We inspect castings under contract in our clients' plants, and build the equipment for it ourselves. We need a six-axis robot inspection workcell, 25 a year. We maintain the cells for years, so we must be able to make or buy every spare, the arm's included, and replace any motor on site within a shift.

The first part is an aluminium bracket, 204 x 104 x 192 mm and 1.9 kg, with holes of 12.5 and 10.5 mm, 172 mm apart, in its feet. Later parts weigh up to 3 kg. They arrive with a film of coolant. The cell photographs each part from above and from the sides. An operator loads one part while another is inspected at least 300 mm further in; moving it there may take 1.5 s. A bad part is marked, or dropped into a 600 x 400 mm tote whose rim is 400 mm below the table top. The cell must know that it fell.

The arm must carry 7 kg, tools included, and reach 800 mm from its base axis to the wrist. It must return to a view within 0.05 mm. Our tools fit ISO 9409-1-31.5-4-M5. No cable may hang where it can snag a part. If power or air fails, the arm must stay put and keep its part. If control fails, an overrun at base, shoulder or elbow must be stopped.

The cell stands indoors on our frame, behind our guards, with a separate control cabinet. Without these it may weigh 150 kg, which our hoist lifts, and measure 1250 x 1400 mm in plan with the arm parked. Plants give us single-phase 220 V, 2.8 kW for the cell, and air at 6 bar.

We have a general machine and fabrication shop, and the usual outside foundries, moulders, printers, extruders, finishers and electronics suppliers.

## Design

**What the arm has to carry**

Camera, light, gripper and marker come to about 3.6 kg, so 7 kg leaves 3.4 kg for a part, against the 3 kg asked. The worst gravity case is the arm stretched level with all 7 kg. The worst overrun is the same pose at full J1 speed. The spares rule excludes a closed, bought arm, so we build one round standard motors and reducers.

**A moving camera and two slides**

Fixed cameras would need about five views at each of two stations, so ten cameras with lights. One 12-megapixel camera on the arm does the work and can be taught new parts.

A two-station turntable with 350 mm between fixture centres sweeps a circle of about 590 mm, much the same space as two slides. It loses because both parts move together and one fault stops both stations. Two slides, 305 mm apart, move independently. The arm stands behind them on the table's centre line, and the reject chute is on the right.

All tools stay on the flange. A tool changer would add mass and expose its air and data contacts to coolant.

**Reach and the forked joints**

The upper arm is 445 mm, and the wrist lies 420 mm ahead of the elbow and 35 mm above it. With the shoulder 30 mm ahead of J1, reach is 30 + 445 + √(420² + 35²) = 896 mm.

At J2 and J3 the motor lies on the joint axis and drives the reducer directly, so it blocks the way for cables. A one-sided joint would push them outside. I use a fork: drive on the left, and on the right a ball bearing on a hollow trunnion that the harness passes through. The bearings are 100 x 125 and 80 x 100 mm. About 35 kg hangs on J2, or 340 N; the cable way sets these bearings' size, not the load.

J1 and J4 need open centres, so their motors stand beside the axis and drive hollow reducers by belt. Strain wave units have no gear backlash, and the belts sit on their fast side, where the reducer divides any belt stretch.

**Torque, axis by axis**

J2 holds, with estimated link masses, (7 × 1.05 + 1.8 × 0.89 + 4.2 × 0.72 + 7.8 × 0.45 + 14 × 0.15) × 9.81 = 173 N m. Its 750 W motor and 120:1 reducer are rated 178 N m, 459 peak. At that peak the upper arm's 6 mm front and rear walls alone, 100 mm wide and 100 mm apart, see 459,000 / 60,000 = 8 MPa.

J3 needs about 61 N m and has 76, from 400 W at 80:1. J4 and J5 need about 15 N m with a 3.4 kg part held out to the side, and have 17. J6 needs about 9 N m and has 10. J1 carries no gravity torque; its 395 N m peak accelerates an estimated 14.7 kg m² at 27 rad/s².

Every arm motor has a spring-applied brake. J2's holds 3.8 × 120 = 456 N m, J3's 1.6 × 80 = 128, J4's and J5's 0.38 × 75 = 28.5, and J6's 0.35 × 80 = 28.

**Stopping an overrun**

At 315°/s (5.5 rad/s) the stretched arm holds ½ × 14.7 × 5.5² = 222 J. A rubber buffer on J1, squeezed by 20 mm, would see 222 / 0.020 = 11 kN on average and have to be large, so a steel dog under the turret hits a 20 mm S355 pin that bends and is then renewed. Its full plastic moment is 20³/6 × 345 = 460 N m; over 29° that absorbs 233 J. The dog strikes 50 mm above the socket, with 460 / 0.05 = 9.2 kN. Polyurethane buffers end J2 and J3.

**Cables inside the arm**

The harness passes through J1, the J2 and J3 trunnions, J4 and the J5 trunnion. At J1 it twists 170° over 360 mm, or 470° a metre, and 900 if the straight 190 mm takes it all; at J4, 190° over 306 mm, or 620. The wires are thin, loose and greased, and are meant to take 1000, which their makers have to confirm. Camera data, valve power and air cross J6 in a slip ring, so the flange turns ±360° without winding them up.

**Slides and fixtures**

An air cylinder gives two positions; a servo places the part wherever a view needs it. A 200 W motor on a ball screw of 10 mm lead gives 0.64 × 2π / 0.010 × 0.85, or about 340 N. At 450 mm/s and a gentle 2 m/s², 300 mm takes 0.9 s. Two size 9 rails, 52 mm apart, carry the carriage. A hand leaning 100 N on the fixture's edge puts 100 × (125 + 26) / 52 = 290 N on the near rail, whose guide blocks are rated 2.55 kN.

The bracket drops onto pins of 12.3 and 10.4 mm and a third rest behind them. Turned round, it will not go on, because the thick pin does not enter the 10.5 mm hole.

**Keeping hold of an oily part**

Each gripper piston gives (201 − 79) mm² × 0.6 MPa = 73 N. Coolant makes friction uncertain, so each finger has a rubber pad and a ledge that reaches 7 mm under the bracket's roof. A bistable valve behind a check valve keeps the air in.

The chute is 226 x 326 mm inside, which leaves about 60 mm round a bracket turned lengthwise. Two light beams 100 mm above the table are meant to see it fall. One in the middle would leave 113 mm beside it, enough for a 104 mm bracket that falls along a side wall; two, each 38 mm off the middle, leave 113 − 38 = 75 mm at the walls and 76 between them. Each has its sensor at one end and a reflector at the other, so the pair needs two leads, where two senders and two receivers would need four and a larger junction box.

**Making 25 a year**

A base milled from solid starts as a 34 kg block. The arm's links are therefore sand cast in A356, with draft and walls of mostly 5 to 7 mm, and machined at seats and joint faces. The arm's covers are PA12 sintered from powder, which needs no mould for seven different shapes. Cups, trunnions and carriers are turned, with the fits that must run true cut in one chucking where possible.

Slide bodies and covers are 6063 extrusions: 50 bodies of 548 mm need only 27 m a year, so we stock several years' worth. The chute is 2 mm stainless sheet, folded and welded.

The table plate is 15 mm 6061, about 52 kg. Even 10 mm of steel would weigh about 100 kg and break the mass limit.

**Assembly and service**

Each fork drive is built on the bench and pushed into its link. The drive's output is bolted to the left ear, and a cheek forms the right one. The bearing's carrier has play all round and is tightened last, so it settles in line with the reducer. The harness is threaded and plugged link by link.

The J1 motor leaves through a hatch in the table while the arm stands: 17 mm down, 20 inward, then out. Replacing its belt also means freeing the harness's lower end, with the sockets that are soldered to it.

**Check against the brief**

The model that follows lacks the larger overrun stops, the lower light beams and the easier J5 cable bow named below, and they hold up its release. Its cycle also still falls short of the 300 mm asked between loading and inspection.

- Payload 7 kg: to be tested. By estimated masses J2 holds it at full stretch with only 3% in hand. The links have to be weighed first; if they are heavier, J2 needs a larger reducer.
- Parts to 3 kg: to be tested. The tools leave 3.4 kg, but J6 has only about 1 N m in hand, and the fingers' ledges suit this bracket's roof; later parts may need their own fingers.
- Reach 800 mm: met, 896 mm.
- Return within 0.05 mm: to be tested. At the camera, 1.1 m out at full reach, it is 9 arc seconds at J1.
- Views: to be tested; the side facing the operator is the hardest, and its poses are still to be worked out. The bare wrist bends ±120°, but J5 must stop at 105° when the ring light is turned toward the forearm, and at 92° when the fingers are.
- Loading during inspection, 300 mm, 1.5 s: met in travel, with 366 mm from one limit sensor's signal to the other's, and 0.9 s for 300 mm. Not met yet in the program's cycle, which uses only 200 mm: the arm's poses for a part 100 mm further in have to be worked out and taught.
- Marking, tote and detection: detection is not met yet, the rest is to be tested. The chute ends 335 mm below the table top, 65 above the tote's rim. The bracket's smallest side, 104 mm, is wider than the beams' widest gap, 76. But a bracket that tumbles could jam in the chute below the beams and count as fallen, and coolant on a reflector could keep its beam dark. So the beams have to move to the duct's lower end, and one that stays dark must stop the cell. The ink must hold on an oily roof.
- Tool flange: met in boss, recess, screw circle and pin. With a pin fixed in the flange and a whole cable bush standing 12 mm out of it, every tool would need holes for both, and a spigot no longer than 3 mm. So the 5 mm pin is pressed into the tool plate and enters a short slot in the flange, and the bush has a 4 mm slit that lets the leads out one by one, the thickest being 3.6 mm. A loose bush could turn its slit to the slot in the tool plate and let a lead slip out, so a key on it sits in that slot and holds the slit on the far side. Both come off with the head, and other tools need only a way for the leads.
- No hanging cables: met on the arm. On the tool head, the slides and the chute short leads and hoses lie in the open, so snagging there is to be tested, and whatever a part can catch must be tied down or covered. The J5 bow bends to an estimated 14 mm radius where 15 is usual, so the bow must be widened or its leads made thinner, and its life is to be tested.
- Power loss: met; the brakes hold the arm, and the bistable valve keeps the grip. The brakes act through belts at J4 and J5, so a broken belt there lets the wrist fall. These belts must be renewed on schedule, and the hand propped before anyone works under it.
- Air loss: to be tested for leakage; if the grip fades before the part can be taken out, the gripper needs a spring or a lock.
- Overrun: not met yet, and to be tested. J1's pin has 5% in hand before the spinning motor and reducer are counted, and relies on the drive being switched off; the buffers' energy is unproven. At 250°/s J2's stretched arm, 13 kg m² by the masses in its torque sum, holds ½ × 13 × 4.4² = 126 J, or 13 kN even over a buffer's whole 10 mm. J2 and J3 need larger stops, which take some of their travel, and J1 a thicker pin, all sized for the rotors, a falling arm's weight and drives still pushing at peak torque; the castings must bear the greater forces.
- Plan size: met, 1120 x 1230 mm of the 1250 x 1400 allowed, with the parked arm inside the table's outline.
- Mass 150 kg: met by estimate, 135 kg; to be weighed.
- 220 V, 2.8 kW: to be tested. Motor ratings add up to 2.6 kW before losses, though they do not all work at once. The cycle's highest draw has to be calculated, and moves staggered if it passes 2.8 kW.
- Coolant film: painted, anodised and stainless surfaces, oil-resistant pads; to be tested.
- Spares: not shown yet. Every piece is either drawn or specified for buying, but J6's frameless motor and slip ring are the most specialised; makers must be found for them, and they should be stocked.
- Any motor within a shift: to be tested. J2 and J3 are slow, since their forks must be opened; the hours for each need planning before release. J6's stator is bonded into its cup, so a complete spare J6 drive has to be kept.
- 25 a year: the processes chosen suit it, but the hours it takes in our shop are not yet added up.

design.py (build123d, millimetres) builds the pieces and their assembly, and ends with product, the parts list, where each made piece names the folder of its shop programs. Its other words: bodies: what moves as one, the first standing still; joins: how the copies of a body hold; joints: a tree, each at 0 in the pose drawn; stops: copies that meet at the end of a range; couples: gears, screws, belts and cables; order: each copy with the way it comes from, and how far; show: about six seconds of the product at work; stands: false if it is held, hung or bolted down; mounted: what a wall, door or bench holds; yearly: how many are made in a year; spec: the ratings, loads, sizes and flows of such a product; drives: what moves each axis; tools: tool points with their payload; harnesses: wires and cables with their ends, holds and runs, cut to length; tolerances: datums, sizes and fits that matter, by piece. Part 1 of 5:

FILE: design.py
"""Six-axis robot inspection workcell: a 7 kg arm with camera, gripper and marker, two servo slides and a reject chute on one table plate."""
import functools
import math
from collections import defaultdict, namedtuple
from contextlib import contextmanager

from build123d import *


# ---------------------------------------------------------------- axes
TABLE_Z = 335  # top of the table plate above the duct's mouth
J2_AHEAD, J2_HIGH = 30, 380
UPPER_ARM = 445
ELBOW_OFFSET = 35
FOREARM = 420
FLANGE_REACH = 100
ROLL = 6
FIT = 0.04  # comes off a spigot that slides into an H7 bore
PRESS = 0.01  # k5 and M6: goes onto a bearing's journal, comes off its housing bore
DRAFT = math.tan(math.radians(1.1))
WALL, COVER_WALL = 6, 3  # castings and covers
# The fillets that a pattern maker wipes into the castings' inside corners are left out
TIE_BAR, COLUMN_BAR, ELBOW_BAR, FOREARM_FINGER = 8, (38, 116), (-22, 49.5), (117, -8.5)  # cast in the links for the harness

# ---------------------------------------------------------------- bought drives
Motor = namedtuple("Motor", "watts torque brake side corners length cap_d cap pilot circle screw flange shaft reach key grams")
MOTOR_750 = Motor(750, 2.39, 3.8, 80, 104, 92, 46, 30, 70, 90, 5, 10, 19, 35, 6, 2900)
MOTOR_400 = Motor(400, 1.27, 1.6, 60, 80, 87, 40, 28, 50, 70, 4, 8, 14, 30, 5, 1500)
MOTOR_200 = Motor(200, 0.64, 0, 60, 80, 80, 50, 25, 50, 70, 4, 8, 11, 30, 4, 850)
MOTOR_100 = Motor(100, 0.32, 0.38, 40, 54, 72, 36, 16, 30, 46, 4, 5, 8, 20, 3, 600)
SOCKET_HIGH, POWER_SOCKET, ENCODER_SOCKET = 6, 26, 10  # on a motor's side, measured from the body's rear end

# Strain wave units. Heights count from the flange's input side: the output face lies `above`, the body's end `below`, the input's end `tail`.
Reducer = namedtuple("Reducer", "size ratio rated od flange circle count screw body above below tail bore shaft out_d out_circle out_count out_screw in_d in_circle in_screw grams")
J1_UNIT = Reducer(32, 80, 153, 147, 11, 132, 12, 5, 115, 25, 32.5, 39.5, 36, 44, 97, 72, 12, 6, 54, 45, 4, 3140)
J2_UNIT = J1_UNIT._replace(ratio=120, rated=178)
J3_UNIT = Reducer(25, 80, 82, 115, 9, 102, 12, 4, 90, 21, 27.5, 33.5, 29, 35, 76, 57, 12, 5, 42, 35.5, 3, 1640)
J4_UNIT = Reducer(20, 50, 33, 95, 8, 84, 12, 3, 74, 19, 25.5, 31.5, 21, 26, 62, 46, 8, 4, 34, 27.5, 3, 1140)
J5_UNIT = Reducer(17, 50, 21, 80, 17, 74, 12, 3, 60, 26.5, 0, 6, 8, 14, 60, 54, 8, 3, 34, 27.5, 3, 570)  # the short open type, as SHG-17-2SO; its cap and input shaft are made
J6_UNIT = Reducer(14, 80, 10, 70, 7, 64, 8, 3, 54, 19, 26, 32.5, 14, 18, 50, 44, 8, 3, 27, 20.5, 3, 550)  # runs in oil, which bears 14000 rpm
PROUD, PILOT = 3, 2  # an output stands so far out of its body, and so far into its link
TUBE_FLANGE = 1.5

Belt = namedtuple("Belt", "pitch width teeth driven driver centres")
J1_BELT = Belt(5, 12, 70, 45, 36, 73.4)
J4_BELT = Belt(3, 6, 76, 45, 30, 57.3)
J5_BELT = Belt(3, 6, 164, 45, 30, 189.6)
SLIDE_BELT = Belt(3, 9, 88, 30, 30, 87)
Tooth = namedtuple("Tooth", "land back deep wide")
HTD = {5: Tooth(0.57, 1.17, 2.2, 3.3), 3: Tooth(0.38, 0.85, 1.3, 2.1)}  # pitch line to land and to back; a pulley groove's depth and width

Bearing = namedtuple("Bearing", "bore od wide grams")
J2_BEARING, J3_BEARING, J5_BEARING = Bearing(100, 125, 13, 310), Bearing(80, 100, 10, 150), Bearing(50, 65, 7, 52)
INPUT_BEARING, FIXED_BEARING, FLOATING_BEARING = Bearing(10, 19, 5, 6), Bearing(12, 24, 6, 11), Bearing(10, 26, 8, 19)

# ---------------------------------------------------------------- base and shoulder, about J1 on the table
FOOT, FOOT_HIGH, FOOT_PAD, FOOT_HOLES = 235, 15, 11, 195
FOOT_DOWELS = [(104, -78), (-104, 78)]
BARREL_R, BARREL_TOP, BARREL_WALL = 112.5, 199, 7
BOX_HALF, BOX_REAR, BOX_LOW, BOX_TOP = 85, 152, 28, 196
J1_SEAT, DECK = 183, 12
BOX_BLEND = 25
J1_MOTOR_FACE, J1_PLATE, J1_LEDGE = 126, 6, 135
LEDGE_EDGE, LEDGE_Y, LEDGE_WALL = 52, (42, 75), 16  # each ledge is a shelf on a web, both about as thick as the cast deck that feeds them
SILL_HALF, SILL_WALL = 62, 9  # between its screws the sill of the connector window is a plain wall, fed through the jambs
# The J1 motor comes out with its belt while the arm stands: down past the reducer into a pit (half width, rear, floor), inward, and down through the table's hatch
MOTOR_DROP, MOTOR_INWARD, MOTOR_PIT = 17, 20, (44, 117, 14)
BASE_TIE_POST, SIDE_FINGER, FRONT_FINGER = (83, 50), (80, -25, 40), (-20, 3, 10)  # for the harness: x and y; x, y and z; tip, underside and top
EARTH_BAR, EARTH_BAR_SEAT, EARTH_BAR_SCREWS, PANEL_EARTH = (82, -8), 165, [(0, -30), (0, 30)], (59, 152)
# The J1 stop is a steel pin that bends over in its well and is then renewed: at its least yield moment, 460 N m, 29 degrees take 233 J; the loaded arm at full reach and speed has 222.
# The dog meets it 50 above the socket's mouth, with 9 kN, and 14 kN once the pin has hardened. The turret passes it at 7 mm
STOP_PIN, STOP_Y, STOP_FLOOR, STOP_MOUTH, STOP_TOP, STOP_WELL = 20, 129.5, 101, 151, 215, 76
STOP_DOG, DOG_BLEND = (18, 17, 19), 3  # on the turret: wide, out, high
DOG_TAIL, DOG_BOSS, DOG_RELIEF, DOG_SCREWS = -62, 26, 0.3, [(0, -72), (0, -92)]  # the steel dog lies in a slot under the turret, and is relieved where it passes the thin blend
J1_PLATE_SCREWS = [(x, y) for x in (-60, 60) for y in (50, 64)]
BOARD_Y, BOARD_SIZE, BOARD_THICK, BOARD_BOSS, STANDOFF = -66, (100, 42), 1.6, 165, 25
BOARD_SCREWS = [(x, y) for x in (-45, 45) for y in (-15, 15)]
PANEL = 3
PANEL_SOCKETS = {"Power socket": (32, 49, 96), "Signal socket": (28, -49, 96), "Camera socket": (16, -56, 58), "Tool socket": (16, 56, 58), "Air inlet": (12, -59, 152)}  # thread, x, z
BATTERY, BATTERY_Z, BATTERY_LID, BATTERY_LID_SCREWS = (56, 18, 24), 61, (80, 34), [(-36, 0), (36, 0)]
TURRET_LOW, TURRET_TOP, TURRET_BROW = 201, 262, 241
HUB_TOP = 218
LID_D, LID = 126, 2
SHOULDER_GAP, SHOULDER_SEAM, SHOULDER_HALF, SHOULDER_BEVEL = 74, 116, 144, 18
EAR_BLEND = 10
COVER_LIP = 1.5  # where the right cover runs out into the flare it ends so thick
SHOULDER_EAR = [(-J2_AHEAD, J2_HIGH, 81), (-20, 170, 28), (42, 170, 28), (22, 295, 58)]  # y, z and radius of each arc
SHOULDER_CONE = {-1: [(BARREL_R, 275), (178, 350)], 1: [(BARREL_R, 215), (175, 335)]}  # the left and right ears flare out of the turret
SHOULDER_COVER_SCREWS = {-1: [(-81, 431), (21, 431), (-81, 329), (21, 329)], 1: [(-81, 431), (21, 431), (-72, 286), (68, 286)]}
SHOULDER_CHEEK_SCREWS = [(-60, 220), (60, 220), (-34, 246), (34, 246)]
SHOULDER_CHEEK_DOWELS = [(-36, 214), (36, 214)]
SHOULDER_TUNNEL = [(-18, 224, 9), (18, 224, 9), (18, 252, 9), (-18, 252, 9)]

# A fork joint, measured from its middle plane: the drive's output face, the web's outside, the drive cup's seat and the motor's face on the left;
# the trunnion's seat, flange, bearing and bearing carrier on the right
Fork = namedtuple("Fork", "unit motor bearing output web cup_seat motor_face spigot seat flange_d flange opening journal carrier_seat")
J2_FORK = Fork(J2_UNIT, MOTOR_750, J2_BEARING, 117, 127, 54, 38, 112, 58, 140, 14, 116, 86, 99.5)
J3_FORK = Fork(J3_UNIT, MOTOR_400, J3_BEARING, 110, 119, 55, 40, 86, 56, 124, 8, 100, 82, 92.5)
HUB_FLANGE, HUB_RIM, BOSS_RIM, CARRIER_WALL = 8, 2, 8, 10
CUP_PLAY = 1  # round a drive cup in its seat; a full wall round that seat joins the screws' ring to the link's flank
HUB_SET_SCREWS = (120, 240)  # degrees from the key; they hold 11 N m on J2 and 8 on J3, against the motors' peaks of 7.2 and 3.8

# ---------------------------------------------------------------- upper arm, about J2
COLUMN_HALF, ELBOW_SEAM, ELBOW_HALF, ARM_BEVEL = 66, 112, 133, 15
FLARE_LOW, FLARE_TOP, FORK_FLOOR = 228, 308, 297
FORK_LIP, FORK_LEAN = -12, 24  # from this y the floor falls away, so many degrees off upright, to clear the rolled forearm's corners
COLUMN = [(0, 0, 81), (49, 40, 40), (53, 320, 26), (-3, 320, 26), (-59, 97, -30)]
COLUMN_BOSS, EAR_RIM = (86, 5), (73, 4)  # radius and height: on both sides about J2, and at the inner edge of both ears about J3
COLUMN_LID_SCREWS = [(y, z) for y in (-5.5, 59.5) for z in (108, 190)]
ELBOW_EAR = [(0, UPPER_ARM, 72), (-22, 368, 39), (-39, 310, -10), (-3, 200, 26), (53, 200, 26), (53, 330, 26)]
ELBOW_COVER_SCREWS = [(-43, 488), (43, 488), (-36, 342), (66, 342)]
ELBOW_CHEEK_SCREWS = [(y, z) for y in (-3, 53) for z in (250, 284)]
ELBOW_CHEEK_DOWELS = [(-3, 267), (53, 267)]
ELBOW_TUNNEL = [(10, 260, 9), (40, 260, 9), (40, 288, 9), (10, 288, 9)]

# ---------------------------------------------------------------- elbow, about J3
ELBOW_SIDE, ELBOW_BEVEL, ELBOW_NOSE = 64, 14, -121
ELBOW_OUTLINE = [(0, 0, 68), (42, 55, 48), (50, 105, 21), (-58, 105, 21), (-160, 62, 21), (-160, 4, 21)]
HOOD_FRONT, HOOD_LOW = -65, 75
HOOD_SCREWS, HOOD_CHANNELS, HOOD_FOOT = [(-55, -55), (55, -55)], [(-55, 17), (55, 17)], 10  # the rear screws stand in open channels
J4_SEAT = -105
J4_PLATE_SCREWS = [(-34, 0), (34, 0)]  # about the motor
MOTOR_PLATE = 4
PLUG_Y, PLUG_SEAT, PLUG_SEAT_D = -97, 107, 27
PLUG_BEAD = (PLUG_Y + PLUG_SEAT_D / 2 + 4, PLUG_SEAT - WALL)  # a bead across the room's roof shuts the plug's seat off from the J4 belt: its rear face and underside
ELBOW_EARTH = (J3_UNIT.od / 2 + CUP_PLAY + WALL - 2, (-47.5, 0))  # the earth stud on the drive cup's ring: seat height and place
# Buffers meet the next link up to 3 degrees past each end of J2's and J3's ranges: seat height and place
J2_BUFFERS = [(TURRET_LOW + STOP_DOG[2], (0, -121)), (TURRET_TOP - 1.5, (-37, 62))]
J3_FRONT_BUFFER, J3_REAR_BUFFER = (80.5, (-74, -70)), (FORK_FLOOR, (30, 66))
STOP_LUG, STOP_LUG_AT = (18, 12), Rot(34.5, 0, 0)  # the front buffer's lug on the elbow's left flank: wide and thick; both are turned about J3 to meet the ear's edge squarely

# ---------------------------------------------------------------- forearm and wrist, about J5
FOREARM_ROOT, FOREARM_HALF, FOREARM_BEVEL = 298, 65, 15
FOREARM_OUTLINE = [(0, 0, 47), (158, 134, 200), (340, -40, 26), (340, 40, 26), (158, -134, 200)]
WRIST_GAP, FOREARM_SEAM, COVER_HALF, PANEL_HALF, COVER_END = 40.5, 49, 68, 74, 224
COVER_PANEL = [(34, 26, 8), (146, 80, 128), (213, -38, 10), (213, 41, 10), (150, 21, 30)]
COVER_CRESCENT = (31, 38, -20, 9)  # a groove about J5 in the right cover: its radii, and z from and to
DRIVE_COVER = (64.5, 71, 79)  # the left cover's rim, face and belt hump
THROAT, SCOOP_Y, SCOOP_R = 58, 37, 42
FOREARM_COVER_SCREWS = {-1: [(y, side * z) for y, z in ((42, 43), (125, 54), (216, 57)) for side in (1, -1)]}
FOREARM_COVER_SCREWS[1] = [(-40.5, 0), *FOREARM_COVER_SCREWS[-1]]
LUG_X, LUG_Z, LUG = 63, 46, 8  # the forearm is bolted to its root by two lugs under the covers
LUG_SCREWS, LUG_DOWELS = [(x, z) for x in (-56, 56) for z in (-37, 37)], [(-56, 0), (56, 0)]
J5_SEAT, WRIST_MOTOR_Z, MOTOR_SPACER = 46, 29, 6
WRIST_PLATE_SCREWS = [(-30, 14), (-30, -14), (14, 28)]  # about the motor
WRIST_R, WRIST_HALF, NOSE_R, NOSE_END = 40, 38.5, 38, 95
J6_SEAT, WRIST_WEB = 71, 30.5
TRUNNION_SEAT, J5_JOURNAL = 33, 41  # along J5
TRUNNION_D, TRUNNION_CIRCLE, TRUNNION_SHOULDER, TRUNNION_FLANGE, TRUNNION_PILOT, TRUNNION_BORE, TRUNNION_BAR = 67, 59.5, 53, 3, 44, 39, 38.6
J5_CARRIER_D, J5_CARRIER_PLAY, J5_CARRIER_FLANGE, J5_CARRIER_CIRCLE, J5_CARRIER_LOBE, J5_CARRIER_SCREWS = 69, 0.6, 2, 79, 4, (-72, -30, 30, 72)  # the screws in degrees from the rear
INPUT_CAP, INPUT_BEARINGS, GENERATOR_PIN = 2.5, (1, 8.5), 16.5  # along J5 from the reducer's flange

# The J6 motor is built onto its reducer. Heights count rearward from the reducer's flange
CUP_D, CUP_FLANGE, CUP_STEP, CUP_FLOOR, CUP_END = 58, 3, 29, 45, 49
STATOR_D, STATOR_BORE, STATOR_FROM, STATOR_LONG = 50, 36, 27, 17
ROTOR_HUB, MAGNETS_FROM, MAGNETS_LONG, ROTOR_D, ROTOR_BORE, ROTOR_FLATS = 30, 31, 9, 14, 11, 13
BRAKE_D, BRAKE_CIRCLE, BRAKE_LONG = 42, 36, 14
ENCODER_ROOM, ENCODER_SCREWS, ENCODER_DEEP, ENCODER_CARRIER = 30, 22, 8, 12
SLIP_RING_D, SLIP_RING_FLANGE, SLIP_RING_LONG = 25, 2.5, 37
J6_TUBE, J6_TUBE_BORE, DOG, DOG_DEEP = 10, 8, 3, 4
BRAKE_END = CUP_END + BRAKE_LONG
J6_TUBE_LONG = BRAKE_END + ENCODER_CARRIER - 0.5 + FLANGE_REACH - J6_SEAT - 6
STATOR_LEADS, ENCODER_LEAD, WRIST_EARTH = (16.2, -16.2), 5.8, (24.2, 65)  # the earth screw: radius and degrees
STATOR_PIN, GLUE_GAP = (2, 4), 0.06
ISO_CIRCLE, ISO_BOSS, ISO_RECESS = 31.5, 40, 20  # ISO 9409-1-31.5-4-M5

# ---------------------------------------------------------------- tool head, about the flange
TOOL_PLATE = 12
LEAD_SLOT, BUSH_SLIT = 6, 4  # the leads lift out of the tool plate, and then out of the bush, sideways with their plugs on
CAMERA_Y, CAMERA_TOP, CAMERA, CAMERA_LONG = -105, -20, 29, 42
BRIDGE_REAR, BRIDGE_STEP, BRIDGE_FRONT = -74, -84, CAMERA_Y + CAMERA / 2
LIGHT_TOP, LIGHT_HOLDER, LIGHT_D, LIGHT_HIGH = -115, 8, 176, 25
CAMERA_ARM = (-30, -20, -52, -18)  # x and z
GRIPPER_X, GRIPPER_Y, GRIPPER_Z, GRIPPER_PLATE = 60, -69, -31, 12
JAW_INNER, JAW, JAW_STROKE, FINGER = 65, 12, 30, 10
FINGER_TIP, FINGER_LEDGE, FINGER_GROOVE, FINGER_SCREWS = 175, 17, (140, 161, 7), [(110, -15), (110, 15)]  # the groove: x from and to, floor
GRIP_X, PAD = 155.5, (9, 46, 3)
MARKER_Y, MARKER_Z, MARKER_STROKE = -56, -35, 15

# ---------------------------------------------------------------- slides, about the front cap's foot
SLIDES_X, SLIDES_Y = (-280, 25), -913
SLIDE_HALF, SLIDE_EAVES, SLIDE_CROWN, SLIDE_SIDE, SLIDE_FLOOR = 43, 55, 64, 35, 8
BODY_FROM, BODY_TO, REAR_BLOCK, BELT_CASE, BELT_CASE_LEFT, BELT_CASE_RIGHT = 14, 562, 16, 31, -123, 45
SCREW_Z, LEAD = 31, 10
RAIL_X, RAIL_WIDE, RAIL_LONG, RAIL_PITCH, RAIL_EDGE, GUIDE_HIGH, BLOCK_Y = 26, 9, 540, 20, 1, 10, 29
BODY_DOWELS, END_DOWELS, FIXTURE_DOWELS = [(0, 100), (0, 476)], [(39, 5), (-39, 5)], [(-50.5, 0), (50.5, 0)]
BODY_SCREWS = [(x, y) for x in (-10, 10) for y in (60, 212, 364, 516)]  # their heads stand between the guide blocks
BELT_SLACKEN, BELT_TIGHTEN, NUT_BAR = 5, 2, (57, 7.5, 4)  # how far the motor moves in its slots
SIDE_GROOVE, COVER_LINES, CASE_CHAMFER = 30, [(22, 59.1), (SLIDE_HALF, 51)], 12
CARRIAGE_Y, CARRIAGE_HALF, CARRIAGE_TOP, BUFFER = 324, 50, 82, 24
LIMITS_Y = (64, 530)
SLIDE_CABLE_HOLE = (-150, 480)
SLIDE_CLIPS = {"Motor cable clip": (-6, 65), "Encoder cable clip": (6, 65)}  # under the table, from that hole
FIXTURE = (250, 180, 15)
POST_X, POST_Y, POST_HIGH, POST_FLATS = 86, -20, 20, (27, 14)  # the flats: across and high
POST_SPIGOT, SUPPORT_Y = (12, 3.5), 32
POSTS = {"Key post": (-POST_X, 12.5, 0.2), "Rest post": (POST_X, 10.5, 0.1)}  # x, the bracket's hole and the pin's play; a bracket turned round won't go on the thick pin

# ---------------------------------------------------------------- table and chute, about J1
TABLE_HALF, TABLE_FRONT, TABLE_REAR, TABLE = 560, -920, 310, 15
FRAME_BOLTS = [*((x, y) for x in (-540, 540) for y in (290, -17, -592, -900)), *((x, 290) for x in (-305, 0, 305)), (305, -900), *((x, y) for x in (-198, 198) for y in (-17, -592))]
FRAME_THREADS = [(-305, -900), (0, -900)]  # under the slides the frame's bolts come from below
FRAME_BOLT_HEAD, EYE_BOLT = 10, 12
GUARD_HOLES = [*((x, y) for x in (-540, 540) for y in (183, -510, -792)), (-540, -101), (155, 290), (408, 290)]
EYE_HOLES = [(x, y) for x in (-500, 500) for y in (158, -765)]
CHUTE_X, CHUTE_Y, CHUTE_WIDE, CHUTE_LONG, COLLAR_HIGH = 345, -446, 230, 330, 125
SHEET, BEND_R, BEND_RELIEF, CHUTE_FLANGE = 2, 2, 7, 28
NOTCH, BEAM_Z, BEAM_WINDOW = 78, 100, (30, 12)
BEAM_X, BEAM_REFLECTOR = 38, (42, 22, 4)  # two beams, so far either side of the middle, leave no gap that a bracket falls through unseen
NOTCH_HOLE, NOTCH_HOLES = 4, [(-48, 79), (82, 79)]
BOLT_SCALLOP, BOLT_SCALLOP_AT = 20, (CHUTE_X - FRAME_BOLTS[-1][0], CHUTE_Y - FRAME_BOLTS[-1][1])  # the collar's left flange clears the head of a frame bolt
DUCT_FLANGE_FROM = -120  # the duct's flanges end short of that bolt and of the frame's pad round it
BEAM_BRACKET = (32, 22, 19.5)  # wide, out from the wall, high
BEAM_HOLES = [(CHUTE_X + side * (BEAM_X + 58), CHUTE_Y - side * 185) for side in (1, -1)]
SERVICE_HOLE, HATCH_SCREWS, HATCH_RIM = [(72, -10, 10), (72, 72, 10), (44, 100, 10)], [(x, y) for x in (-80, 80) for y in (-18, 108)], 8  # under the base
Clip = namedtuple("Clip", "d wide thick liner bend screw hole reach end")  # a P-clip; its screw and the legs' end are measured from the cable
CLIPS = {"Motor cable clip": Clip(5, 12, 0.8, 1.5, 1.5, 5, 5.3, 11.5, 17.5), "Encoder cable clip": Clip(4, 12, 0.8, 1.5, 1.5, 5, 5.3, 11, 17), "Sensor lead clip": Clip(3, 10, 1.2, 0, 1, 4, 4.4, 9.5, 14.5)}
SENSOR_CLIPS = [[(-190, -885, "X"), (-110, -875, "X"), (-45, -790, "Y")], [(-233, -462, "Y"), (-150, -495, "X"), (-45, -545, "Y")], [(30, -885, "X"), (5, -790, "Y")], [(30, -419, "X"), (-20, -510, "Y")],
                [(388, -645, "X"), (264, -648, "X"), (140, -650, "X")], [(192, -261, "X"), (140, -330, "Y"), (150, -460, "Y"), (90, -550, "X")]]  # of each lead: x, y and its way there

# ================================================================ features
X, Y, Z = Vector(1, 0, 0), Vector(0, 1, 0), Vector(0, 0, 1)
WAY = {"X": X, "Y": Y, "Z": Z}
CUT, KEEP = Mode.SUBTRACT, Mode.INTERSECT
FAR = 600


def spot(axis, u, v, h):
    """The point h along an axis, with u and v on the other two in their usual order."""
    return Vector({"X": (h, u, v), "Y": (u, h, v), "Z": (u, v, h)}[axis])


def polar(r, degrees):
    return r * math.cos(math.radians(degrees)), r * math.sin(math.radians(degrees))


def bolt_circle(d, count, start=0):
    return [polar(d / 2, start + 360 * k / count) for k in range(count)]


def grid(u, v):
    return [(a * u / 2, b * v / 2) for a in (-1, 1) for b in (-1, 1)]


def arc_sketch(arcs, axis, h, inset=0):
    """A sketch of arcs (centre and radius, anticlockwise; a negative radius is hollow) joined by their tangents."""
    arcs = [(u, v, r - inset) for u, v, r in arcs]
    runs = [math.atan2(b[1] - a[1], b[0] - a[0]) + math.asin((a[2] - b[2]) / math.dist(a[:2], b[:2])) for a, b in zip(arcs, arcs[1:] + arcs[:1])]

    def on(arc, heading):
        return spot(axis, arc[0] + arc[2] * math.sin(heading), arc[1] - arc[2] * math.cos(heading), h)

    edges = []
    for k, arc in enumerate(arcs):
        if arc[2]:
            sweep = (runs[k] - runs[k - 1]) % math.copysign(math.tau, arc[2])
            edges.append(Edge.make_three_point_arc(on(arc, runs[k - 1]), on(arc, runs[k - 1] + sweep / 2), on(arc, runs[k])))
        edges.append(Edge.make_line(on(arc, runs[k]), on(arcs[(k + 1) % len(arcs)], runs[k])))
    return Face(Wire(edges))


def corner_arcs(corners):
    """The arcs of a polygon whose corners are (u, v) or (u, v, fillet radius)."""
    arcs = []
    for before, here, after in zip(corners[-1:] + corners[:-1], corners, corners[1:] + corners[:1]):
        a, b = (Vector(*before[:2]) - Vector(*here[:2])).normalized(), (Vector(*after[:2]) - Vector(*here[:2])).normalized()
        r, turn = here[2] if len(here) > 2 else 0, b.cross(a).Z
        centre = Vector(*here[:2]) + (a + b) * (r / abs(turn) if r else 0)
        arcs.append((centre.X, centre.Y, math.copysign(r, turn)))
    return arcs


def oblong(u0, u1, v0, v1, r=0):
    return [(u0, v0, r), (u1, v0, r), (u1, v1, r), (u0, v1, r)]


def symmetric(half):
    """A polygon from its right half, which runs upward."""
    return half + [(-c[0], *c[1:]) for c in half[::-1] if c[0]]


def chamfered(profile):
    """A profile whose corners are (r, h) or (r, h, chamfer), with the chamfers drawn out."""
    points = []
    for before, here, after in zip(profile[-1:] + profile[:-1], profile, profile[1:] + profile[:1]):
        if len(here) == 2:
            points.append(here)
        else:
            points += [tuple(here[i] + (to[i] - here[i]) * here[2] / math.dist(to[:2], here[:2]) for i in (0, 1)) for to in (before, after)]
    return points


def plate(arcs, axis, start, end, mode=Mode.ADD):
    extrude(arc_sketch(arcs, axis, min(start, end)), amount=abs(end - start), dir=WAY[axis], mode=mode)


def prism(corners, axis, start, end, mode=Mode.ADD):
    plate(corner_arcs(corners), axis, start, end, mode)


def block(x0, x1, y0, y1, z0, z1, mode=Mode.ADD):
    prism(oblong(*sorted((x0, x1)), *sorted((y0, y1))), "Z", z0, z1, mode)


def rounds(d, axis, start, end, at=((0, 0),), mode=Mode.ADD):
    add([Solid.make_cylinder(d / 2, abs(end - start), Plane(spot(axis, u, v, min(start, end)), z_dir=WAY[axis])) for u, v in at], mode=mode)


def bore(d, axis, start, end, at=((0, 0),)):
    rounds(d, axis, start, end, at, CUT)


def turned(profile, axis="Z", at=(0, 0), mode=Mode.ADD):
    section = Face(Wire.make_polygon([spot(axis, at[0], at[1] + r, h) for r, h in chamfered(profile)]))
    revolve(section, Axis(spot(axis, *at, 0), WAY[axis]), mode=mode)


def lofted(arcs, levels, axis="X", mode=Mode.ADD):
    """An outline lofted through (height, inset) levels: draft, then bevel."""
    add(Solid.make_loft([arc_sketch(arcs, axis, h, inset).outer_wire() for h, inset in sorted(levels)], ruled=True), mode=mode)


def crowned(shoulder, half, bevel, wall=0):
    """Levels of a link that is drafted from its middle plane and bevelled on both sides; with wall, of the room in it."""
    side = [(shoulder - 0.4 * wall, DRAFT * shoulder + wall), (half - wall, bevel + 0.5 * wall)]
    return [(0, wall), *side, *((-x, inset) for x, inset in side)]


def slots(at, screw, turn=0):
    """Slots in a motor plate, by which its belt is tightened."""
    with BuildSketch() as sketch:
        with Locations(*at):
            SlotCenterToCenter(3, THREAD[screw].clear, rotation=turn)
    extrude(sketch.sketch, amount=FAR, both=True, mode=CUT)


# ================================================================ fastenings
# Cap screws are class 12.9. All screws and studs but the earth studs go in with medium thread lock.
Thread = namedtuple("Thread", "pitch core clear head counterbore key")
THREAD = {2: Thread(0.4, 1.6, 2.4, 3.8, 4.4, 1.5), 3: Thread(0.5, 2.5, 3.4, 5.5, 6, 2.5), 4: Thread(0.7, 3.3, 4.5, 7, 8, 3), 5: Thread(0.8, 4.2, 5.5, 8.5, 9.5, 4), 6: Thread(1, 5, 6.6, 10, 11, 5),
          8: Thread(1.25, 6.8, 9, 13, 14, 6), 10: Thread(1.5, 8.5, 11, 16, 17.5, 8), 12: Thread(1.75, 10.2, 13.5, 18, 20, 10)}
SET_SCREW = (4, 10)
Drilling = namedtuple("Drilling", "kind d at way depth")  # kind: clear, counterbore, countersink, tap or ream; in the piece's coordinates
DRILLINGS = defaultdict(list)  # by piece; each screw and pin of the assembly enters its holes here

Boring = namedtuple("Boring", "name d axis mouth floor at fit", defaults=((0, 0), False))  # a fit is H7 and has a lead-in
LEAD_IN, EDGE_BREAK, SLOT_DEEP = 0.5, 0.3, 7
Tooling = namedtuple("Tooling", "axis start end at")  # holes by which a casting is screwed to its milling fixture
TOOLING_HOLE = 5.5


def dowel_slot(d, locator, pin, play=1):
    """The arcs of the short slot in which a second dowel clocks a piece."""
    heading = math.atan2(pin[1] - locator[1], pin[0] - locator[0])
    return [(pin[0] + end * math.cos(heading), pin[1] + end * math.sin(heading), (d + FIT) / 2) for end in (-play, play)]


def machine(borings):
    for _, d, axis, mouth, floor, at, fit in borings:
        bore(d, axis, mouth, floor, [at])
        if fit:
            turned([(0, mouth), (d / 2 + LEAD_IN, mouth), (d / 2, mouth + math.copysign(LEAD_IN, floor - mouth)), (0, mouth + math.copysign(LEAD_IN, floor - mouth))], axis, at, CUT)


def drill(piece):
    """Cuts the holes of all screws and pins that meet this piece."""
    tools = []
    for hole in DRILLINGS[piece]:
        mouth = Plane(hole.at, z_dir=hole.way)
        if hole.kind == "countersink":
            tools.append(Solid.make_cone(hole.d / 2, hole.d / 2 - hole.depth, hole.depth, mouth))
        else:
            tools.append(Solid.make_cylinder(hole.d / 2, hole.depth, mouth))
        if hole.kind == "tap" and "folder" in PIECES[piece]:
            tools.append(Solid.make_cylinder(THREAD[hole.d].core / 2, hole.depth + 2 * THREAD[hole.d].pitch, mouth))
    if tools:
        add(tools, mode=CUT)


# ================================================================ base
@functools.cache
def base_skin():
    half, fall = FOOT / 2, DRAFT * FOOT / 2
    with BuildPart() as corners:  # lowered round the bolts
        for x, y in grid(2, 2):
            prism([(x * 45, y * 125), (x * 125, y * 45), (x * 125, y * 125)], "Z", 0, 2 * FOOT_HIGH)
        prism(symmetric([(FAR, -FAR), (FAR, FOOT_HIGH - 1 - DRAFT * FAR), (0, FOOT_HIGH - 1)]), "Y", -FAR, FAR, CUT)
    with BuildPart() as blends:  # between barrel and box
        x = BOX_HALF + BOX_BLEND
        y = math.sqrt((BARREL_R + BOX_BLEND) ** 2 - x ** 2)
        prism(symmetric([(0, 0), (x, y)]), "Z", BOX_LOW + 4, BOX_TOP - 4)
        bore(2 * BOX_BLEND, "Z", 0, FAR, [(-x, y), (x, y)])
    with BuildPart() as skin:
        prism(symmetric([(0, -half - 1), (half, fall - half - 1, 20), (half, half + 1 - fall, 20), (0, half + 1)]), "Z", 0, FOOT_HIGH + 2)
        prism(symmetric([(half, 0), (half, FOOT_HIGH + 1 - fall), (0, FOOT_HIGH + 1)]), "Y", -FAR, FAR, KEEP)
        add(corners.part, mode=CUT)
        rounds(2 * BARREL_R, "Z", 0, BARREL_TOP)
        fall = DRAFT * BOX_HALF
        prism(symmetric([(0, BOX_LOW - fall), (BOX_HALF, BOX_LOW, 4), (BOX_HALF, BOX_TOP, 4), (0, BOX_TOP + fall)]), "Y", 0, BOX_REAR)
        add(blends.part)
        wide, rear = (size + WALL for size in MOTOR_PIT[:2])
        prism(symmetric([(wide, 0), (wide, rear, 18), (0, rear + DRAFT * wide)]), "Z", 0, BOX_LOW)  # round the motor's pit
    return skin.part


@functools.cache
def stop_boss():
    front, half = BARREL_R - WALL, STOP_WELL / 2 + BARREL_WALL
    with BuildPart() as boss:
        prism(symmetric([(STOP_PIN, STOP_FLOOR - BARREL_WALL, 5), (half, STOP_MOUTH - BARREL_WALL, 5), (half, BOX_TOP)]), "Y", front, BOX_REAR + WALL)
        prism([(0, 0), (MOTOR_PIT[1] - 0.5, 0), (MOTOR_PIT[1] - 0.5, J1_LEDGE), (front, STOP_MOUTH + 5), (0, STOP_MOUTH + 5)], "X", -FAR, FAR, CUT)  # room for the motor and its pulley
    return boss.part


@functools.cache
def base_room():
    ceiling, inside = J1_SEAT - DECK, BARREL_R - BARREL_WALL
    with BuildPart() as room:
        prism(oblong(-70, 70, ceiling - 10, BOX_TOP - 8, 5), "Y", 0, BOX_REAR - 12)
        bore(2 * BARREL_R, "Z", 0, FAR)
        block(-STOP_WELL / 2 - BARREL_WALL, STOP_WELL / 2 + BARREL_WALL, 0, FAR, 0, FAR, CUT)
        turned([(0, -20), (inside, -20), (inside, ceiling, 4), (54, ceiling), (54, J1_SEAT + 3), (inside, J1_SEAT + 3, 3), (inside, BARREL_TOP + 20), (0, BARREL_TOP + 20)])
        prism(oblong(BARREL_WALL - BOX_HALF, BOX_HALF - BARREL_WALL, BOX_LOW + 4.5, ceiling, 5), "Y", 0, BOX_REAR - 12)
        prism(oblong(-72, 72, 42, ceiling - 3, 8), "Y", 0, BOX_REAR + 20)
        prism(oblong(-SILL_HALF, SILL_HALF, 0, BOX_REAR - SILL_WALL, 4), "Z", BOX_LOW + 4.5, BATTERY_Z)
        wide, rear, floor = MOTOR_PIT
        prism(oblong(-wide, wide, 0, rear, 12), "Z", floor, J1_MOTOR_FACE)
        add(stop_boss(), mode=CUT)
        for side in (-1, 1):  # ledges for the motor plate, and fingers for the harness
            for outer, top in ((BARREL_R, J1_LEDGE + LEDGE_WALL), (LEDGE_EDGE + LEDGE_WALL, ceiling + 1)):
                prism(oblong(*sorted((side * LEDGE_EDGE, side * outer)), *LEDGE_Y, 3), "Z", J1_LEDGE, top, CUT)
            x, y, z = SIDE_FINGER
            rounds(TIE_BAR, "X", side * (x - TIE_BAR / 2), side * BARREL_R, [(y, z)], CUT)
            rounds(TIE_BAR - 1, "Z", z, z + 20, [(side * x, y)], CUT)
        prism(symmetric([(15, -BARREL_R), (TIE_BAR / 2, FRONT_FINGER[0] - 25), (TIE_BAR / 2, FRONT_FINGER[0], 3)]), "Z", *FRONT_FINGER[1:], CUT)
        rounds(12, "Z", J1_MOTOR_FACE + J1_PLATE - 2, ceiling, J1_PLATE_SCREWS, CUT)
        rounds(12, "Z", BOARD_BOSS - 2, ceiling + 1, [(x, BOARD_Y + y) for x, y in BOARD_SCREWS], CUT)
        rounds(12, "Z", EARTH_BAR_SEAT - 2, ceiling + 1, [(EARTH_BAR[0], EARTH_BAR[1] + y) for _, y in EARTH_BAR_SCREWS], CUT)
    return room.part


FOOT_SLOT = dowel_slot(8, *FOOT_DOWELS)
BASE_BORES = [Boring("reducer seat", J1_UNIT.od + 3, "Z", J1_SEAT + 4, J1_SEAT), Boring("reducer pilot", J1_UNIT.body, "Z", J1_SEAT, J1_SEAT - DECK - 1, fit=True)]
STOP_SLOT = [(end * (STOP_WELL - STOP_PIN) / 2, STOP_Y, STOP_PIN / 2 + 0.7) for end in (-1, 1)]
BASE_TOOLING = Tooling("Z", J1_SEAT + 3, J1_SEAT - DECK, [polar(94, turn) for turn in (0, 90, 180, 287)])


def make_base():
    with BuildPart() as base:
        add(base_skin())
        add(base_room(), mode=CUT)
        machine(BASE_BORES)
        bore(TOOLING_HOLE, *BASE_TOOLING)
        plate(FOOT_SLOT, "Z", 0, FOOT_HIGH, CUT)
        plate(STOP_SLOT, "Z", STOP_MOUTH, BARREL_TOP, CUT)
        turned([(0, STOP_FLOOR), (STOP_PIN / 2 - 0.1, STOP_FLOOR), (0, STOP_FLOOR - 0.18 * STOP_PIN)], "Z", (0, STOP_Y), CUT)  # drill point
        drill("Base")
    return base.part


def make_connector_plate():
    with BuildPart() as panel:
        prism(oblong(-BOX_HALF, BOX_HALF, BOX_LOW, BOX_TOP, 4), "Z", 0, PANEL)
        for thread, x, z in PANEL_SOCKETS.values():
            bore(thread + 0.4, "Z", 0, PANEL, [(x, z)])
        wide, high = (size / 2 + 3 for size in BATTERY[:2])
        prism(oblong(-wide, wide, BATTERY_Z - high, BATTERY_Z + high, 3), "Z", 0, PANEL, CUT)
        drill("Connector plate")
    return panel.part


def make_battery_lid():
    wide, high = (size / 2 for size in BATTERY_LID)
    with BuildPart() as lid:
        prism(oblong(-wide, wide, -high, high, 6), "Z", 0, LID)
        drill("Battery lid")
    return lid.part


def make_j1_motor_plate():
    with BuildPart() as mount:
        prism(symmetric([(68, -42, 10), (68, 0, 10), (42, 0, 3), (42, MOTOR_750.side / 2, 8)]), "Z", 0, J1_PLATE)
        bore(MOTOR_750.pilot + 0.3, "Z", 0, J1_PLATE)
        slots([(x, y - J1_BELT.centres) for x, y in J1_PLATE_SCREWS], 5, 90)
        drill("J1 motor plate")
    return mount.part


def make_battery_board():
    with BuildPart() as board:
        prism(oblong(-BOARD_SIZE[0] / 2, BOARD_SIZE[0] / 2, -BOARD_SIZE[1] / 2, BOARD_SIZE[1] / 2), "Z", 0, BOARD_THICK)
        bore(3.2, "Z", 0, BOARD_THICK, BOARD_SCREWS)
    return board.part


# ================================================================ what the two fork joints share
def drive_boss(fork, seam, at, stock=0):
    """The web that a reducer's output is bolted to; it stands under the ear's cover."""
    r, top = fork.unit.body / 2 + BOSS_RIM, fork.web + stock
    turned([(0, 1 - seam), (r, 1 - seam), (r, -seam - 3), (r - (top - seam - 3) / 2, -top), (0, -top)], "X", at)


def drive_pocket(fork, at):
    """The cored room in an ear for the drive cup, the reducer's flange and its screw heads."""
    unit = fork.unit
    heads = fork.output - unit.above + unit.flange + unit.screw + 1.5
    turned([(0, -fork.cup_seat), (unit.od / 2 + 2, -fork.cup_seat), (unit.od / 2 + 2, -heads, 2), (unit.body / 2 - 1, -heads),
            (unit.body / 2 - 1, PILOT + 2 - fork.output), (0, PILOT + 2 - fork.output)], "X", at)


def output_seat(fork, at):
    return [Boring("reducer clearance", fork.unit.body + 3, "X", 8 - fork.output, PILOT - fork.output, at), Boring("output pilot", fork.unit.out_d, "X", PILOT - fork.output, -fork.output, at, True)]


def tube_seat(unit, axis, face, way):
    """Pilot for a hollow reducer's output, with the recess that traps the cable tube's flange."""
    return [Boring("output pilot", unit.out_d, axis, face - way * PILOT, face, fit=True), Boring("tube recess", unit.shaft + 7, axis, face, face + way * (TUBE_FLANGE + 0.1)),
            Boring("cable way", unit.bore - 2, axis, face, face + way * 13)]


def fork_pads(fork):
    """Thick rings left in a link's room for the screws of drive cup and trunnion, and the cored openings in them."""
    rounds(fork.unit.od + 2 * (CUP_PLAY + WALL), "X", -FAR, -fork.motor_face, mode=CUT)
    rounds(fork.flange_d + 10, "X", fork.seat - 12, FAR, mode=CUT)
    rounds(fork.spigot - 5, "X", -90, 0)
    rounds(fork.opening - 5, "X", 0, 90)


def fork_seats(fork, half):
    return [Boring("drive cup seat", fork.unit.od + 2 * CUP_PLAY, "X", -half, -fork.cup_seat), Boring("drive cup pilot", fork.spigot, "X", -fork.cup_seat, 1 - fork.motor_face, fit=True),
            Boring("trunnion seat", fork.flange_d + 5, "X", half, fork.seat), Boring("trunnion pilot", fork.opening, "X", fork.seat, fork.seat - 13, fit=True)]


def cheek_seat(fork, gap, at):
    """The bearing carrier has play in it all round."""
    return [Boring("carrier seat", fork.bearing.od + 2 * CARRIER_WALL + 1.2, "X", gap, fork.carrier_seat, at)]


def cheek_tooling(fork, gap, at):
    return Tooling("X", gap, fork.carrier_seat + WALL + 2, [(at[0] + y, at[1] + z) for y, z in bolt_circle(fork.bearing.od + CARRIER_WALL, 4)])


def tie_bar(x, y, z, axis, reach, start=-FAR):
    """A bar left across a link's room, with a finger that the harness is tied to."""
    rounds(TIE_BAR, "X", start, FAR, [(y, z)], CUT)
    root, across = (z, y) if axis == "Z" else (y, z)
    rounds(TIE_BAR - 1, axis, root, root + reach, [(x, across)], CUT)


def cover_posts(side, seam, at):
    rounds(9, "X", side * (seam - 2), side * FAR, at, CUT)


# ================================================================ shoulder
def shoulder_flare(side, floor=0, slant=0):
    (foot_r, foot_z), (top_r, top_z) = SHOULDER_CONE[side]
    with BuildPart() as flare:
        turned([(0, TURRET_LOW + floor), (foot_r - slant, TURRET_LOW + floor), (foot_r - slant, foot_z), (top_r - slant, top_z), (top_r - slant, FAR), (0, FAR)])
    return flare.part


@functools.cache
def shoulder_ear(side, wall=0):
    slant = 1.15 * wall
    with BuildPart() as ear:
        lofted(SHOULDER_EAR, [(side * SHOULDER_GAP, slant), (side * SHOULDER_SEAM, slant + DRAFT * (SHOULDER_SEAM - SHOULDER_GAP)), (side * (SHOULDER_HALF - wall), SHOULDER_BEVEL + 0.6 * wall)])
        add(shoulder_flare(side, wall, slant), mode=KEEP)
    return ear.part


TURRET_ROOF = corner_arcs(symmetric([(130, 150, 5), (130, TURRET_BROW - 9, 5), (72, TURRET_TOP, 5)]))


@functools.cache
def turret():
    with BuildPart() as drum:
        rounds(2 * BARREL_R, "Z", TURRET_LOW, TURRET_TOP)
        lofted(TURRET_ROOF, [(-120, DRAFT * 120), (0, 0), (120, DRAFT * 120)], mode=KEEP)
        half, front, top = STOP_DOG[0] / 2 + 1.5, -BARREL_R - DOG_BLEND, TURRET_LOW + STOP_DOG[2] + 2
        lofted(corner_arcs([(front, TURRET_LOW - 9, 5), (front + 12, TURRET_LOW - 9, 5), (front + 12, top + 12, 5), (front, top, 5)]), crowned(half, half + 1.5 * DOG_BLEND, 1.5 * DOG_BLEND))  # blend round the dog
        block(-FAR, FAR, -FAR, FAR, 0, TURRET_LOW, CUT)
    return drum.part


@functools.cache
def ear_blends():
    """The fillets between the ears and the turret's top."""
    with BuildPart() as blend:
        lofted(TURRET_ROOF, [(-SHOULDER_GAP, DRAFT * SHOULDER_GAP - EAR_BLEND), (EAR_BLEND - SHOULDER_GAP, DRAFT * SHOULDER_GAP)])
        path = arc_sketch(TURRET_ROOF, "X", EAR_BLEND - SHOULDER_GAP, DRAFT * SHOULDER_GAP - EAR_BLEND).outer_wire()
        sweep(Face(Wire.make_circle(EAR_BLEND - 0.1, Plane(path @ 0, z_dir=path % 0))), path, mode=CUT)
        lofted(SHOULDER_EAR, [(-SHOULDER_GAP, 0), (0, 0)], mode=KEEP)
        rounds(2 * BARREL_R, "Z", TURRET_LOW, FAR, mode=KEEP)
    with BuildPart() as right:
        mirror(blend.part, Plane.YZ)
        lofted(TURRET_ROOF, [(x, DRAFT * SHOULDER_GAP - EAR_BLEND / 2) for x in (0, FAR)], mode=KEEP)  # it ends blunt at the cheek's joint
    return blend.part, right.part


@functools.cache
def shoulder_skin():
    with BuildPart() as skin:
        add([turret(), *ear_blends()])
        block(SHOULDER_GAP, FAR, -FAR, FAR, 0, FAR, CUT)
        add(shoulder_ear(-1))
        block(-FAR, -SHOULDER_SEAM, -FAR, FAR, 0, FAR, CUT)
        drive_boss(J2_FORK, SHOULDER_SEAM, (-J2_AHEAD, J2_HIGH))
    return skin.part


@functools.cache
def shoulder_room():
    with BuildPart() as room:
        turned([(0, HUB_TOP + 2), (62, HUB_TOP + 2), (74, TURRET_LOW + 9), (BARREL_R - 8, TURRET_LOW + 9, 3), (BARREL_R - 8, TURRET_TOP), (0, TURRET_TOP)])
        prism(symmetric([(BARREL_R, TURRET_LOW), (BARREL_R, TURRET_BROW - 9), (70, TURRET_TOP - 9)]), "X", -FAR, SHOULDER_GAP - 17, KEEP)
        prism(oblong(-DOG_BOSS, DOG_BOSS, -FAR, DOG_TAIL + WALL, 12), "Z", 0, TURRET_LOW + STOP_DOG[2] + 13, CUT)
        rounds(LID_D - 22, "Z", HUB_TOP + 5, TURRET_TOP + 25)
        prism(SHOULDER_TUNNEL, "X", SHOULDER_GAP - 18, SHOULDER_GAP + 20)
        drive_pocket(J2_FORK, (-J2_AHEAD, J2_HIGH))
    return room.part


@functools.cache
def shoulder_cheek_room():
    with BuildPart() as room:
        add(shoulder_ear(1, WALL))
        block(SHOULDER_GAP + 8, SHOULDER_SEAM - 5, -FAR, FAR, 228, FAR, KEEP)
        extrude(room.faces().filter_by(Axis.X).sort_by(Axis.X)[-1], amount=10)
        rounds(178, "X", 0, J2_FORK.carrier_seat + WALL + 1.5, [(-J2_AHEAD, J2_HIGH + 10)], CUT)
        rounds(14, "X", 0, FAR, SHOULDER_COVER_SCREWS[1], CUT)
        rounds(J2_BEARING.od - 7, "X", SHOULDER_GAP - 20, SHOULDER_SEAM, [(-J2_AHEAD, J2_HIGH)])
        prism(SHOULDER_TUNNEL, "X", SHOULDER_GAP - 20, SHOULDER_GAP + 20)
    return room.part


J1_OUTPUT = J1_SEAT + J1_UNIT.above
SHOULDER_BORES = [Boring("reducer clearance", J1_UNIT.body + 3, "Z", TURRET_LOW, J1_OUTPUT - PILOT), *tube_seat(J1_UNIT, "Z", J1_OUTPUT, 1), *output_seat(J2_FORK, (-J2_AHEAD, J2_HIGH)),
                  Boring("lid recess", LID_D + 1, "Z", TURRET_TOP, TURRET_TOP - LID)]
HUB_TOOLING, EAR_TOOLING = Tooling("Z", HUB_TOP + 2, TURRET_LOW, bolt_circle(86, 4, 15)), Tooling("X", -SHOULDER_SEAM, -SHOULDER_GAP, [(-30, 292), (15, 290), (52, 318)])
DOG_SLOT = [(0, y, STOP_DOG[0] / 2) for y in (DOG_TAIL - STOP_DOG[0] / 2, -BARREL_R - 2 * DOG_BLEND)]
SHOULDER_CHEEK_SLOT = dowel_slot(5, *SHOULDER_CHEEK_DOWELS)
SHOULDER_CHEEK_BORES = cheek_seat(J2_FORK, SHOULDER_GAP, (-J2_AHEAD, J2_HIGH))

SHOULDER_CHEEK_TOOLING = cheek_tooling(J2_FORK, SHOULDER_GAP, (-J2_AHEAD, J2_HIGH))


def make_shoulder():
    with BuildPart() as shoulder:
        add(shoulder_skin())
        add(shoulder_room(), mode=CUT)
        machine(SHOULDER_BORES)
        bore(TOOLING_HOLE, *HUB_TOOLING)
        bore(TOOLING_HOLE, *EAR_TOOLING)
        plate(DOG_SLOT, "Z", TURRET_LOW, TURRET_LOW + STOP_DOG[2], CUT)
        drill("Shoulder")
    return shoulder.part


DOG_HALF = (STOP_DOG[0] - FIT) / 2
DOG_OUTLINE = symmetric([(DOG_HALF - DOG_RELIEF, -BARREL_R - STOP_DOG[1], 0.5), (DOG_HALF - DOG_RELIEF, -BARREL_R - 1, 8), (DOG_HALF, 1 - BARREL_R, 8), (DOG_HALF, DOG_TAIL - 0.5, 8.5)])


def make_j1_stop_dog():
    with BuildPart() as dog:
        prism(DOG_OUTLINE, "Z", TURRET_LOW, TURRET_LOW + STOP_DOG[2])
        drill("J1 stop dog")
    return dog.part


@functools.cache
def shoulder_cheek_skin(seam=SHOULDER_SEAM):
    with BuildPart() as skin:
        add([turret(), shoulder_ear(1)])
        prism([(SHOULDER_GAP, TURRET_LOW), (seam, TURRET_LOW + DRAFT * (seam - SHOULDER_GAP)), (seam, FAR), (SHOULDER_GAP, FAR)], "Y", -FAR, FAR, KEEP)
    return skin.part


def make_shoulder_cheek():
    with BuildPart() as cheek:
        add(shoulder_cheek_skin())
        add(shoulder_cheek_room(), mode=CUT)
        machine(SHOULDER_CHEEK_BORES)
        bore(TOOLING_HOLE, *SHOULDER_CHEEK_TOOLING)
        plate(SHOULDER_CHEEK_SLOT, "X", SHOULDER_GAP, SHOULDER_GAP + SLOT_DEEP, CUT)
        drill("Shoulder cheek")
    return cheek.part


def shoulder_cover(side, piece):
    with BuildPart() as room:
        add(shoulder_ear(side, COVER_WALL))
        cover_posts(side, SHOULDER_SEAM, SHOULDER_COVER_SCREWS[side])
    with BuildPart() as cover:
        add(shoulder_ear(side))
        block(side * SHOULDER_SEAM, side * FAR, -FAR, FAR, 0, FAR, KEEP)
        add(room.part, mode=CUT)
        drill(piece)
    return cover.part


def make_left_shoulder_cover():
    return shoulder_cover(-1, "Left shoulder cover")


def make_right_shoulder_cover():
    with BuildPart() as within_lip:
        add(shoulder_flare(1))
        split(bisect_by=Plane.YZ.offset(SHOULDER_SEAM + COVER_LIP))
        extrude(within_lip.faces().filter_by(Axis.X)[0], amount=2 * COVER_LIP)
    with BuildPart() as cover:
        add(shoulder_cover(1, "Right shoulder cover"))
        add(within_lip.part, mode=KEEP)
    return cover.part


def make_turret_lid():
    with BuildPart() as lid:
        rounds(LID_D, "Z", 0, LID)
        drill("Turret lid")
    return lid.part


# ================================================================ upper arm
@functools.cache
def upper_arm_body(wall=0):
    """Barrel, waist, flare and head in one, before the fork is cut."""
    run = ELBOW_HALF - ELBOW_SEAM
    with BuildPart() as column:
        lofted(COLUMN, crowned(COLUMN_HALF - run, COLUMN_HALF, ARM_BEVEL, wall))
        block(-FAR, FAR, -FAR, FAR, FLARE_LOW + 0.4 * wall, FAR, CUT)
    with BuildPart() as head:
        lofted(ELBOW_EAR, crowned(ELBOW_SEAM, ELBOW_HALF, ARM_BEVEL, wall))
        block(-FAR, FAR, -FAR, FAR, 0, FLARE_TOP + 0.4 * wall, CUT)
    with BuildPart() as body:
        loft([column.faces().sort_by(Axis.Z)[-1], head.faces().sort_by(Axis.Z)[0]], ruled=True)
        add([column.part, head.part])
    return body.part


FORK_SLOPE = [(FORK_LIP - (FORK_FLOOR - FLARE_LOW) * math.tan(math.radians(FORK_LEAN)), FLARE_LOW), (FORK_LIP, FORK_FLOOR)]
FORK_GAP = [(-99, FLARE_LOW), FORK_SLOPE[0], (*FORK_SLOPE[1], 3), (99, FORK_FLOOR), (99, FAR), (-99, FAR)]
COLUMN_HOLE, COLUMN_LID = oblong(0, 54, 102, 196, 14), oblong(-11, 65, 91, 207, 16)  # a hand reaches the J2 motor's plugs and the tie from the left


@functools.cache
def column_bosses():
    r, high = COLUMN_BOSS
    with BuildPart() as bosses:
        for side in (-1, 1):
            lofted(COLUMN, [(side * (COLUMN_HALF - 1), ARM_BEVEL + 0.5), (side * (COLUMN_HALF + high), ARM_BEVEL + 2)])
        turned([(0, -FAR / 4), (r - 8, -FAR / 4), (r + 8, 0), (r - 8, FAR / 4), (0, FAR / 4)], "X", mode=KEEP)
    return bosses.part


def ear_rim(side):
    r, wide = EAR_RIM
    turned([(0, side * COLUMN_HALF), (r, side * COLUMN_HALF), (r - 0.2, side * (COLUMN_HALF + wide)), (0, side * (COLUMN_HALF + wide))], "X", (0, UPPER_ARM))


@functools.cache
def upper_arm_skin():
    with BuildPart() as skin:
        add(upper_arm_body())
        block(-ELBOW_SEAM, COLUMN_HALF, -FAR, FAR, -FAR, FAR, KEEP)
        add(column_bosses())
        ear_rim(-1)
        prism(FORK_GAP, "X", -COLUMN_HALF, FAR, CUT)
        drive_boss(J3_FORK, ELBOW_SEAM, (0, UPPER_ARM))
    return skin.part


@functools.cache
def upper_arm_room():
    with BuildPart() as room:
        add(upper_arm_body(WALL))
        prism([(-FAR, -99), (70, -99), (70, 200), (51, 232), (51, FORK_FLOOR - 12), (-COLUMN_HALF - 8, FORK_FLOOR - 12, 8), (-COLUMN_HALF - 8, UPPER_ARM), (-FAR, UPPER_ARM)], "Y", -FAR, FAR, KEEP)
        prism([*((y + 1.1 * WALL, z) for y, z in FORK_SLOPE), (-99, FORK_FLOOR)], "X", -COLUMN_HALF - 8, FAR, CUT)
        rounds(140, "X", -FAR, 0, [(0, UPPER_ARM)], CUT)
        rounds(14, "X", -FAR, 0, ELBOW_COVER_SCREWS, CUT)
        tie_bar(20, *COLUMN_BAR, "Z", -18, start=14)
        prism(COLUMN_HOLE, "X", -COLUMN_HALF - 20, 0)
        fork_pads(J2_FORK)
        rounds(14, "X", -FAR, -J2_FORK.motor_face, UPPER_ARM_TOOLING.at[:1], CUT)  # a boss round the tooling hole at the ring's edge
        prism(ELBOW_TUNNEL, "X", COLUMN_HALF - 16, COLUMN_HALF + 20)
        drive_pocket(J3_FORK, (0, UPPER_ARM))
    return room.part


UPPER_ARM_BORES = [*fork_seats(J2_FORK, COLUMN_HALF + COLUMN_BOSS[1]), *output_seat(J3_FORK, (0, UPPER_ARM))]
UPPER_ARM_TOOLING = Tooling("X", -COLUMN_HALF - 8, COLUMN_HALF + 8, [(50, 64), (-5, 350), (45, 350)])
ELBOW_CHEEK_SLOT = dowel_slot(5, *ELBOW_CHEEK_DOWELS)
ELBOW_CHEEK_BORES = cheek_seat(J3_FORK, COLUMN_HALF, (0, UPPER_ARM))
ELBOW_CHEEK_TOOLING = cheek_tooling(J3_FORK, COLUMN_HALF, (0, UPPER_ARM))


def make_upper_arm():
    with BuildPart() as arm:
        add(upper_arm_skin())
        add(upper_arm_room(), mode=CUT)
        machine(UPPER_ARM_BORES)
        bore(TOOLING_HOLE, *UPPER_ARM_TOOLING)
        drill("Upper arm")
    return arm.part


def make_column_lid():
    with BuildPart() as lid:
        prism([(y, -z, r) for y, z, r in COLUMN_LID[::-1]], "Z", 0, LID)
        drill("Column lid")
    return lid.part


@functools.cache
def elbow_cheek_skin(seam=ELBOW_SEAM):
    with BuildPart() as skin:
        add(upper_arm_body())
        prism([(COLUMN_HALF, FLARE_LOW + 4), (seam, FLARE_LOW + 6), (seam, FAR), (COLUMN_HALF, FAR)], "Y", -FAR, FAR, KEEP)  # the lower tip is blunt
        ear_rim(1)
    return skin.part


@functools.cache
def elbow_cheek_room():
    with BuildPart() as room:
        add(upper_arm_body(WALL))
        block(COLUMN_HALF + 8, FAR, -FAR, FAR, 0, FAR, KEEP)
        for y0, y1 in ((-FAR, ELBOW_TUNNEL[0][0] - 3), (ELBOW_TUNNEL[1][0] + 3, FAR)):  # solid round the screws
            block(0, FAR, y0, y1, 0, FORK_FLOOR, CUT)
        rounds(140, "X", 0, J3_FORK.carrier_seat + WALL + 1.5, [(0, UPPER_ARM)], CUT)
        rounds(14, "X", 0, FAR, ELBOW_COVER_SCREWS, CUT)
        rounds(J3_BEARING.od - 6, "X", COLUMN_HALF - 20, ELBOW_SEAM, [(0, UPPER_ARM)])
        prism(ELBOW_TUNNEL, "X", COLUMN_HALF - 20, COLUMN_HALF + 9)
    return room.part


def make_elbow_cheek():
    with BuildPart() as cheek:
        add(elbow_cheek_skin())
        add(elbow_cheek_room(), mode=CUT)
        machine(ELBOW_CHEEK_BORES)
        bore(TOOLING_HOLE, *ELBOW_CHEEK_TOOLING)
        plate(ELBOW_CHEEK_SLOT, "X", COLUMN_HALF, COLUMN_HALF + SLOT_DEEP, CUT)
        drill("Elbow cheek")
    return cheek.part


def elbow_cover(side, piece):
    with BuildPart() as room:
        add(upper_arm_body(COVER_WALL))
        cover_posts(side, ELBOW_SEAM, ELBOW_COVER_SCREWS)
    with BuildPart() as cover:
        add(upper_arm_body())
        block(side * ELBOW_SEAM, side * FAR, -FAR, FAR, 0, FAR, KEEP)
        add(room.part, mode=CUT)
        drill(piece)
    return cover.part


def make_left_elbow_cover():
    return elbow_cover(-1, "Left elbow cover")


def make_right_elbow_cover():
    return elbow_cover(1, "Right elbow cover")
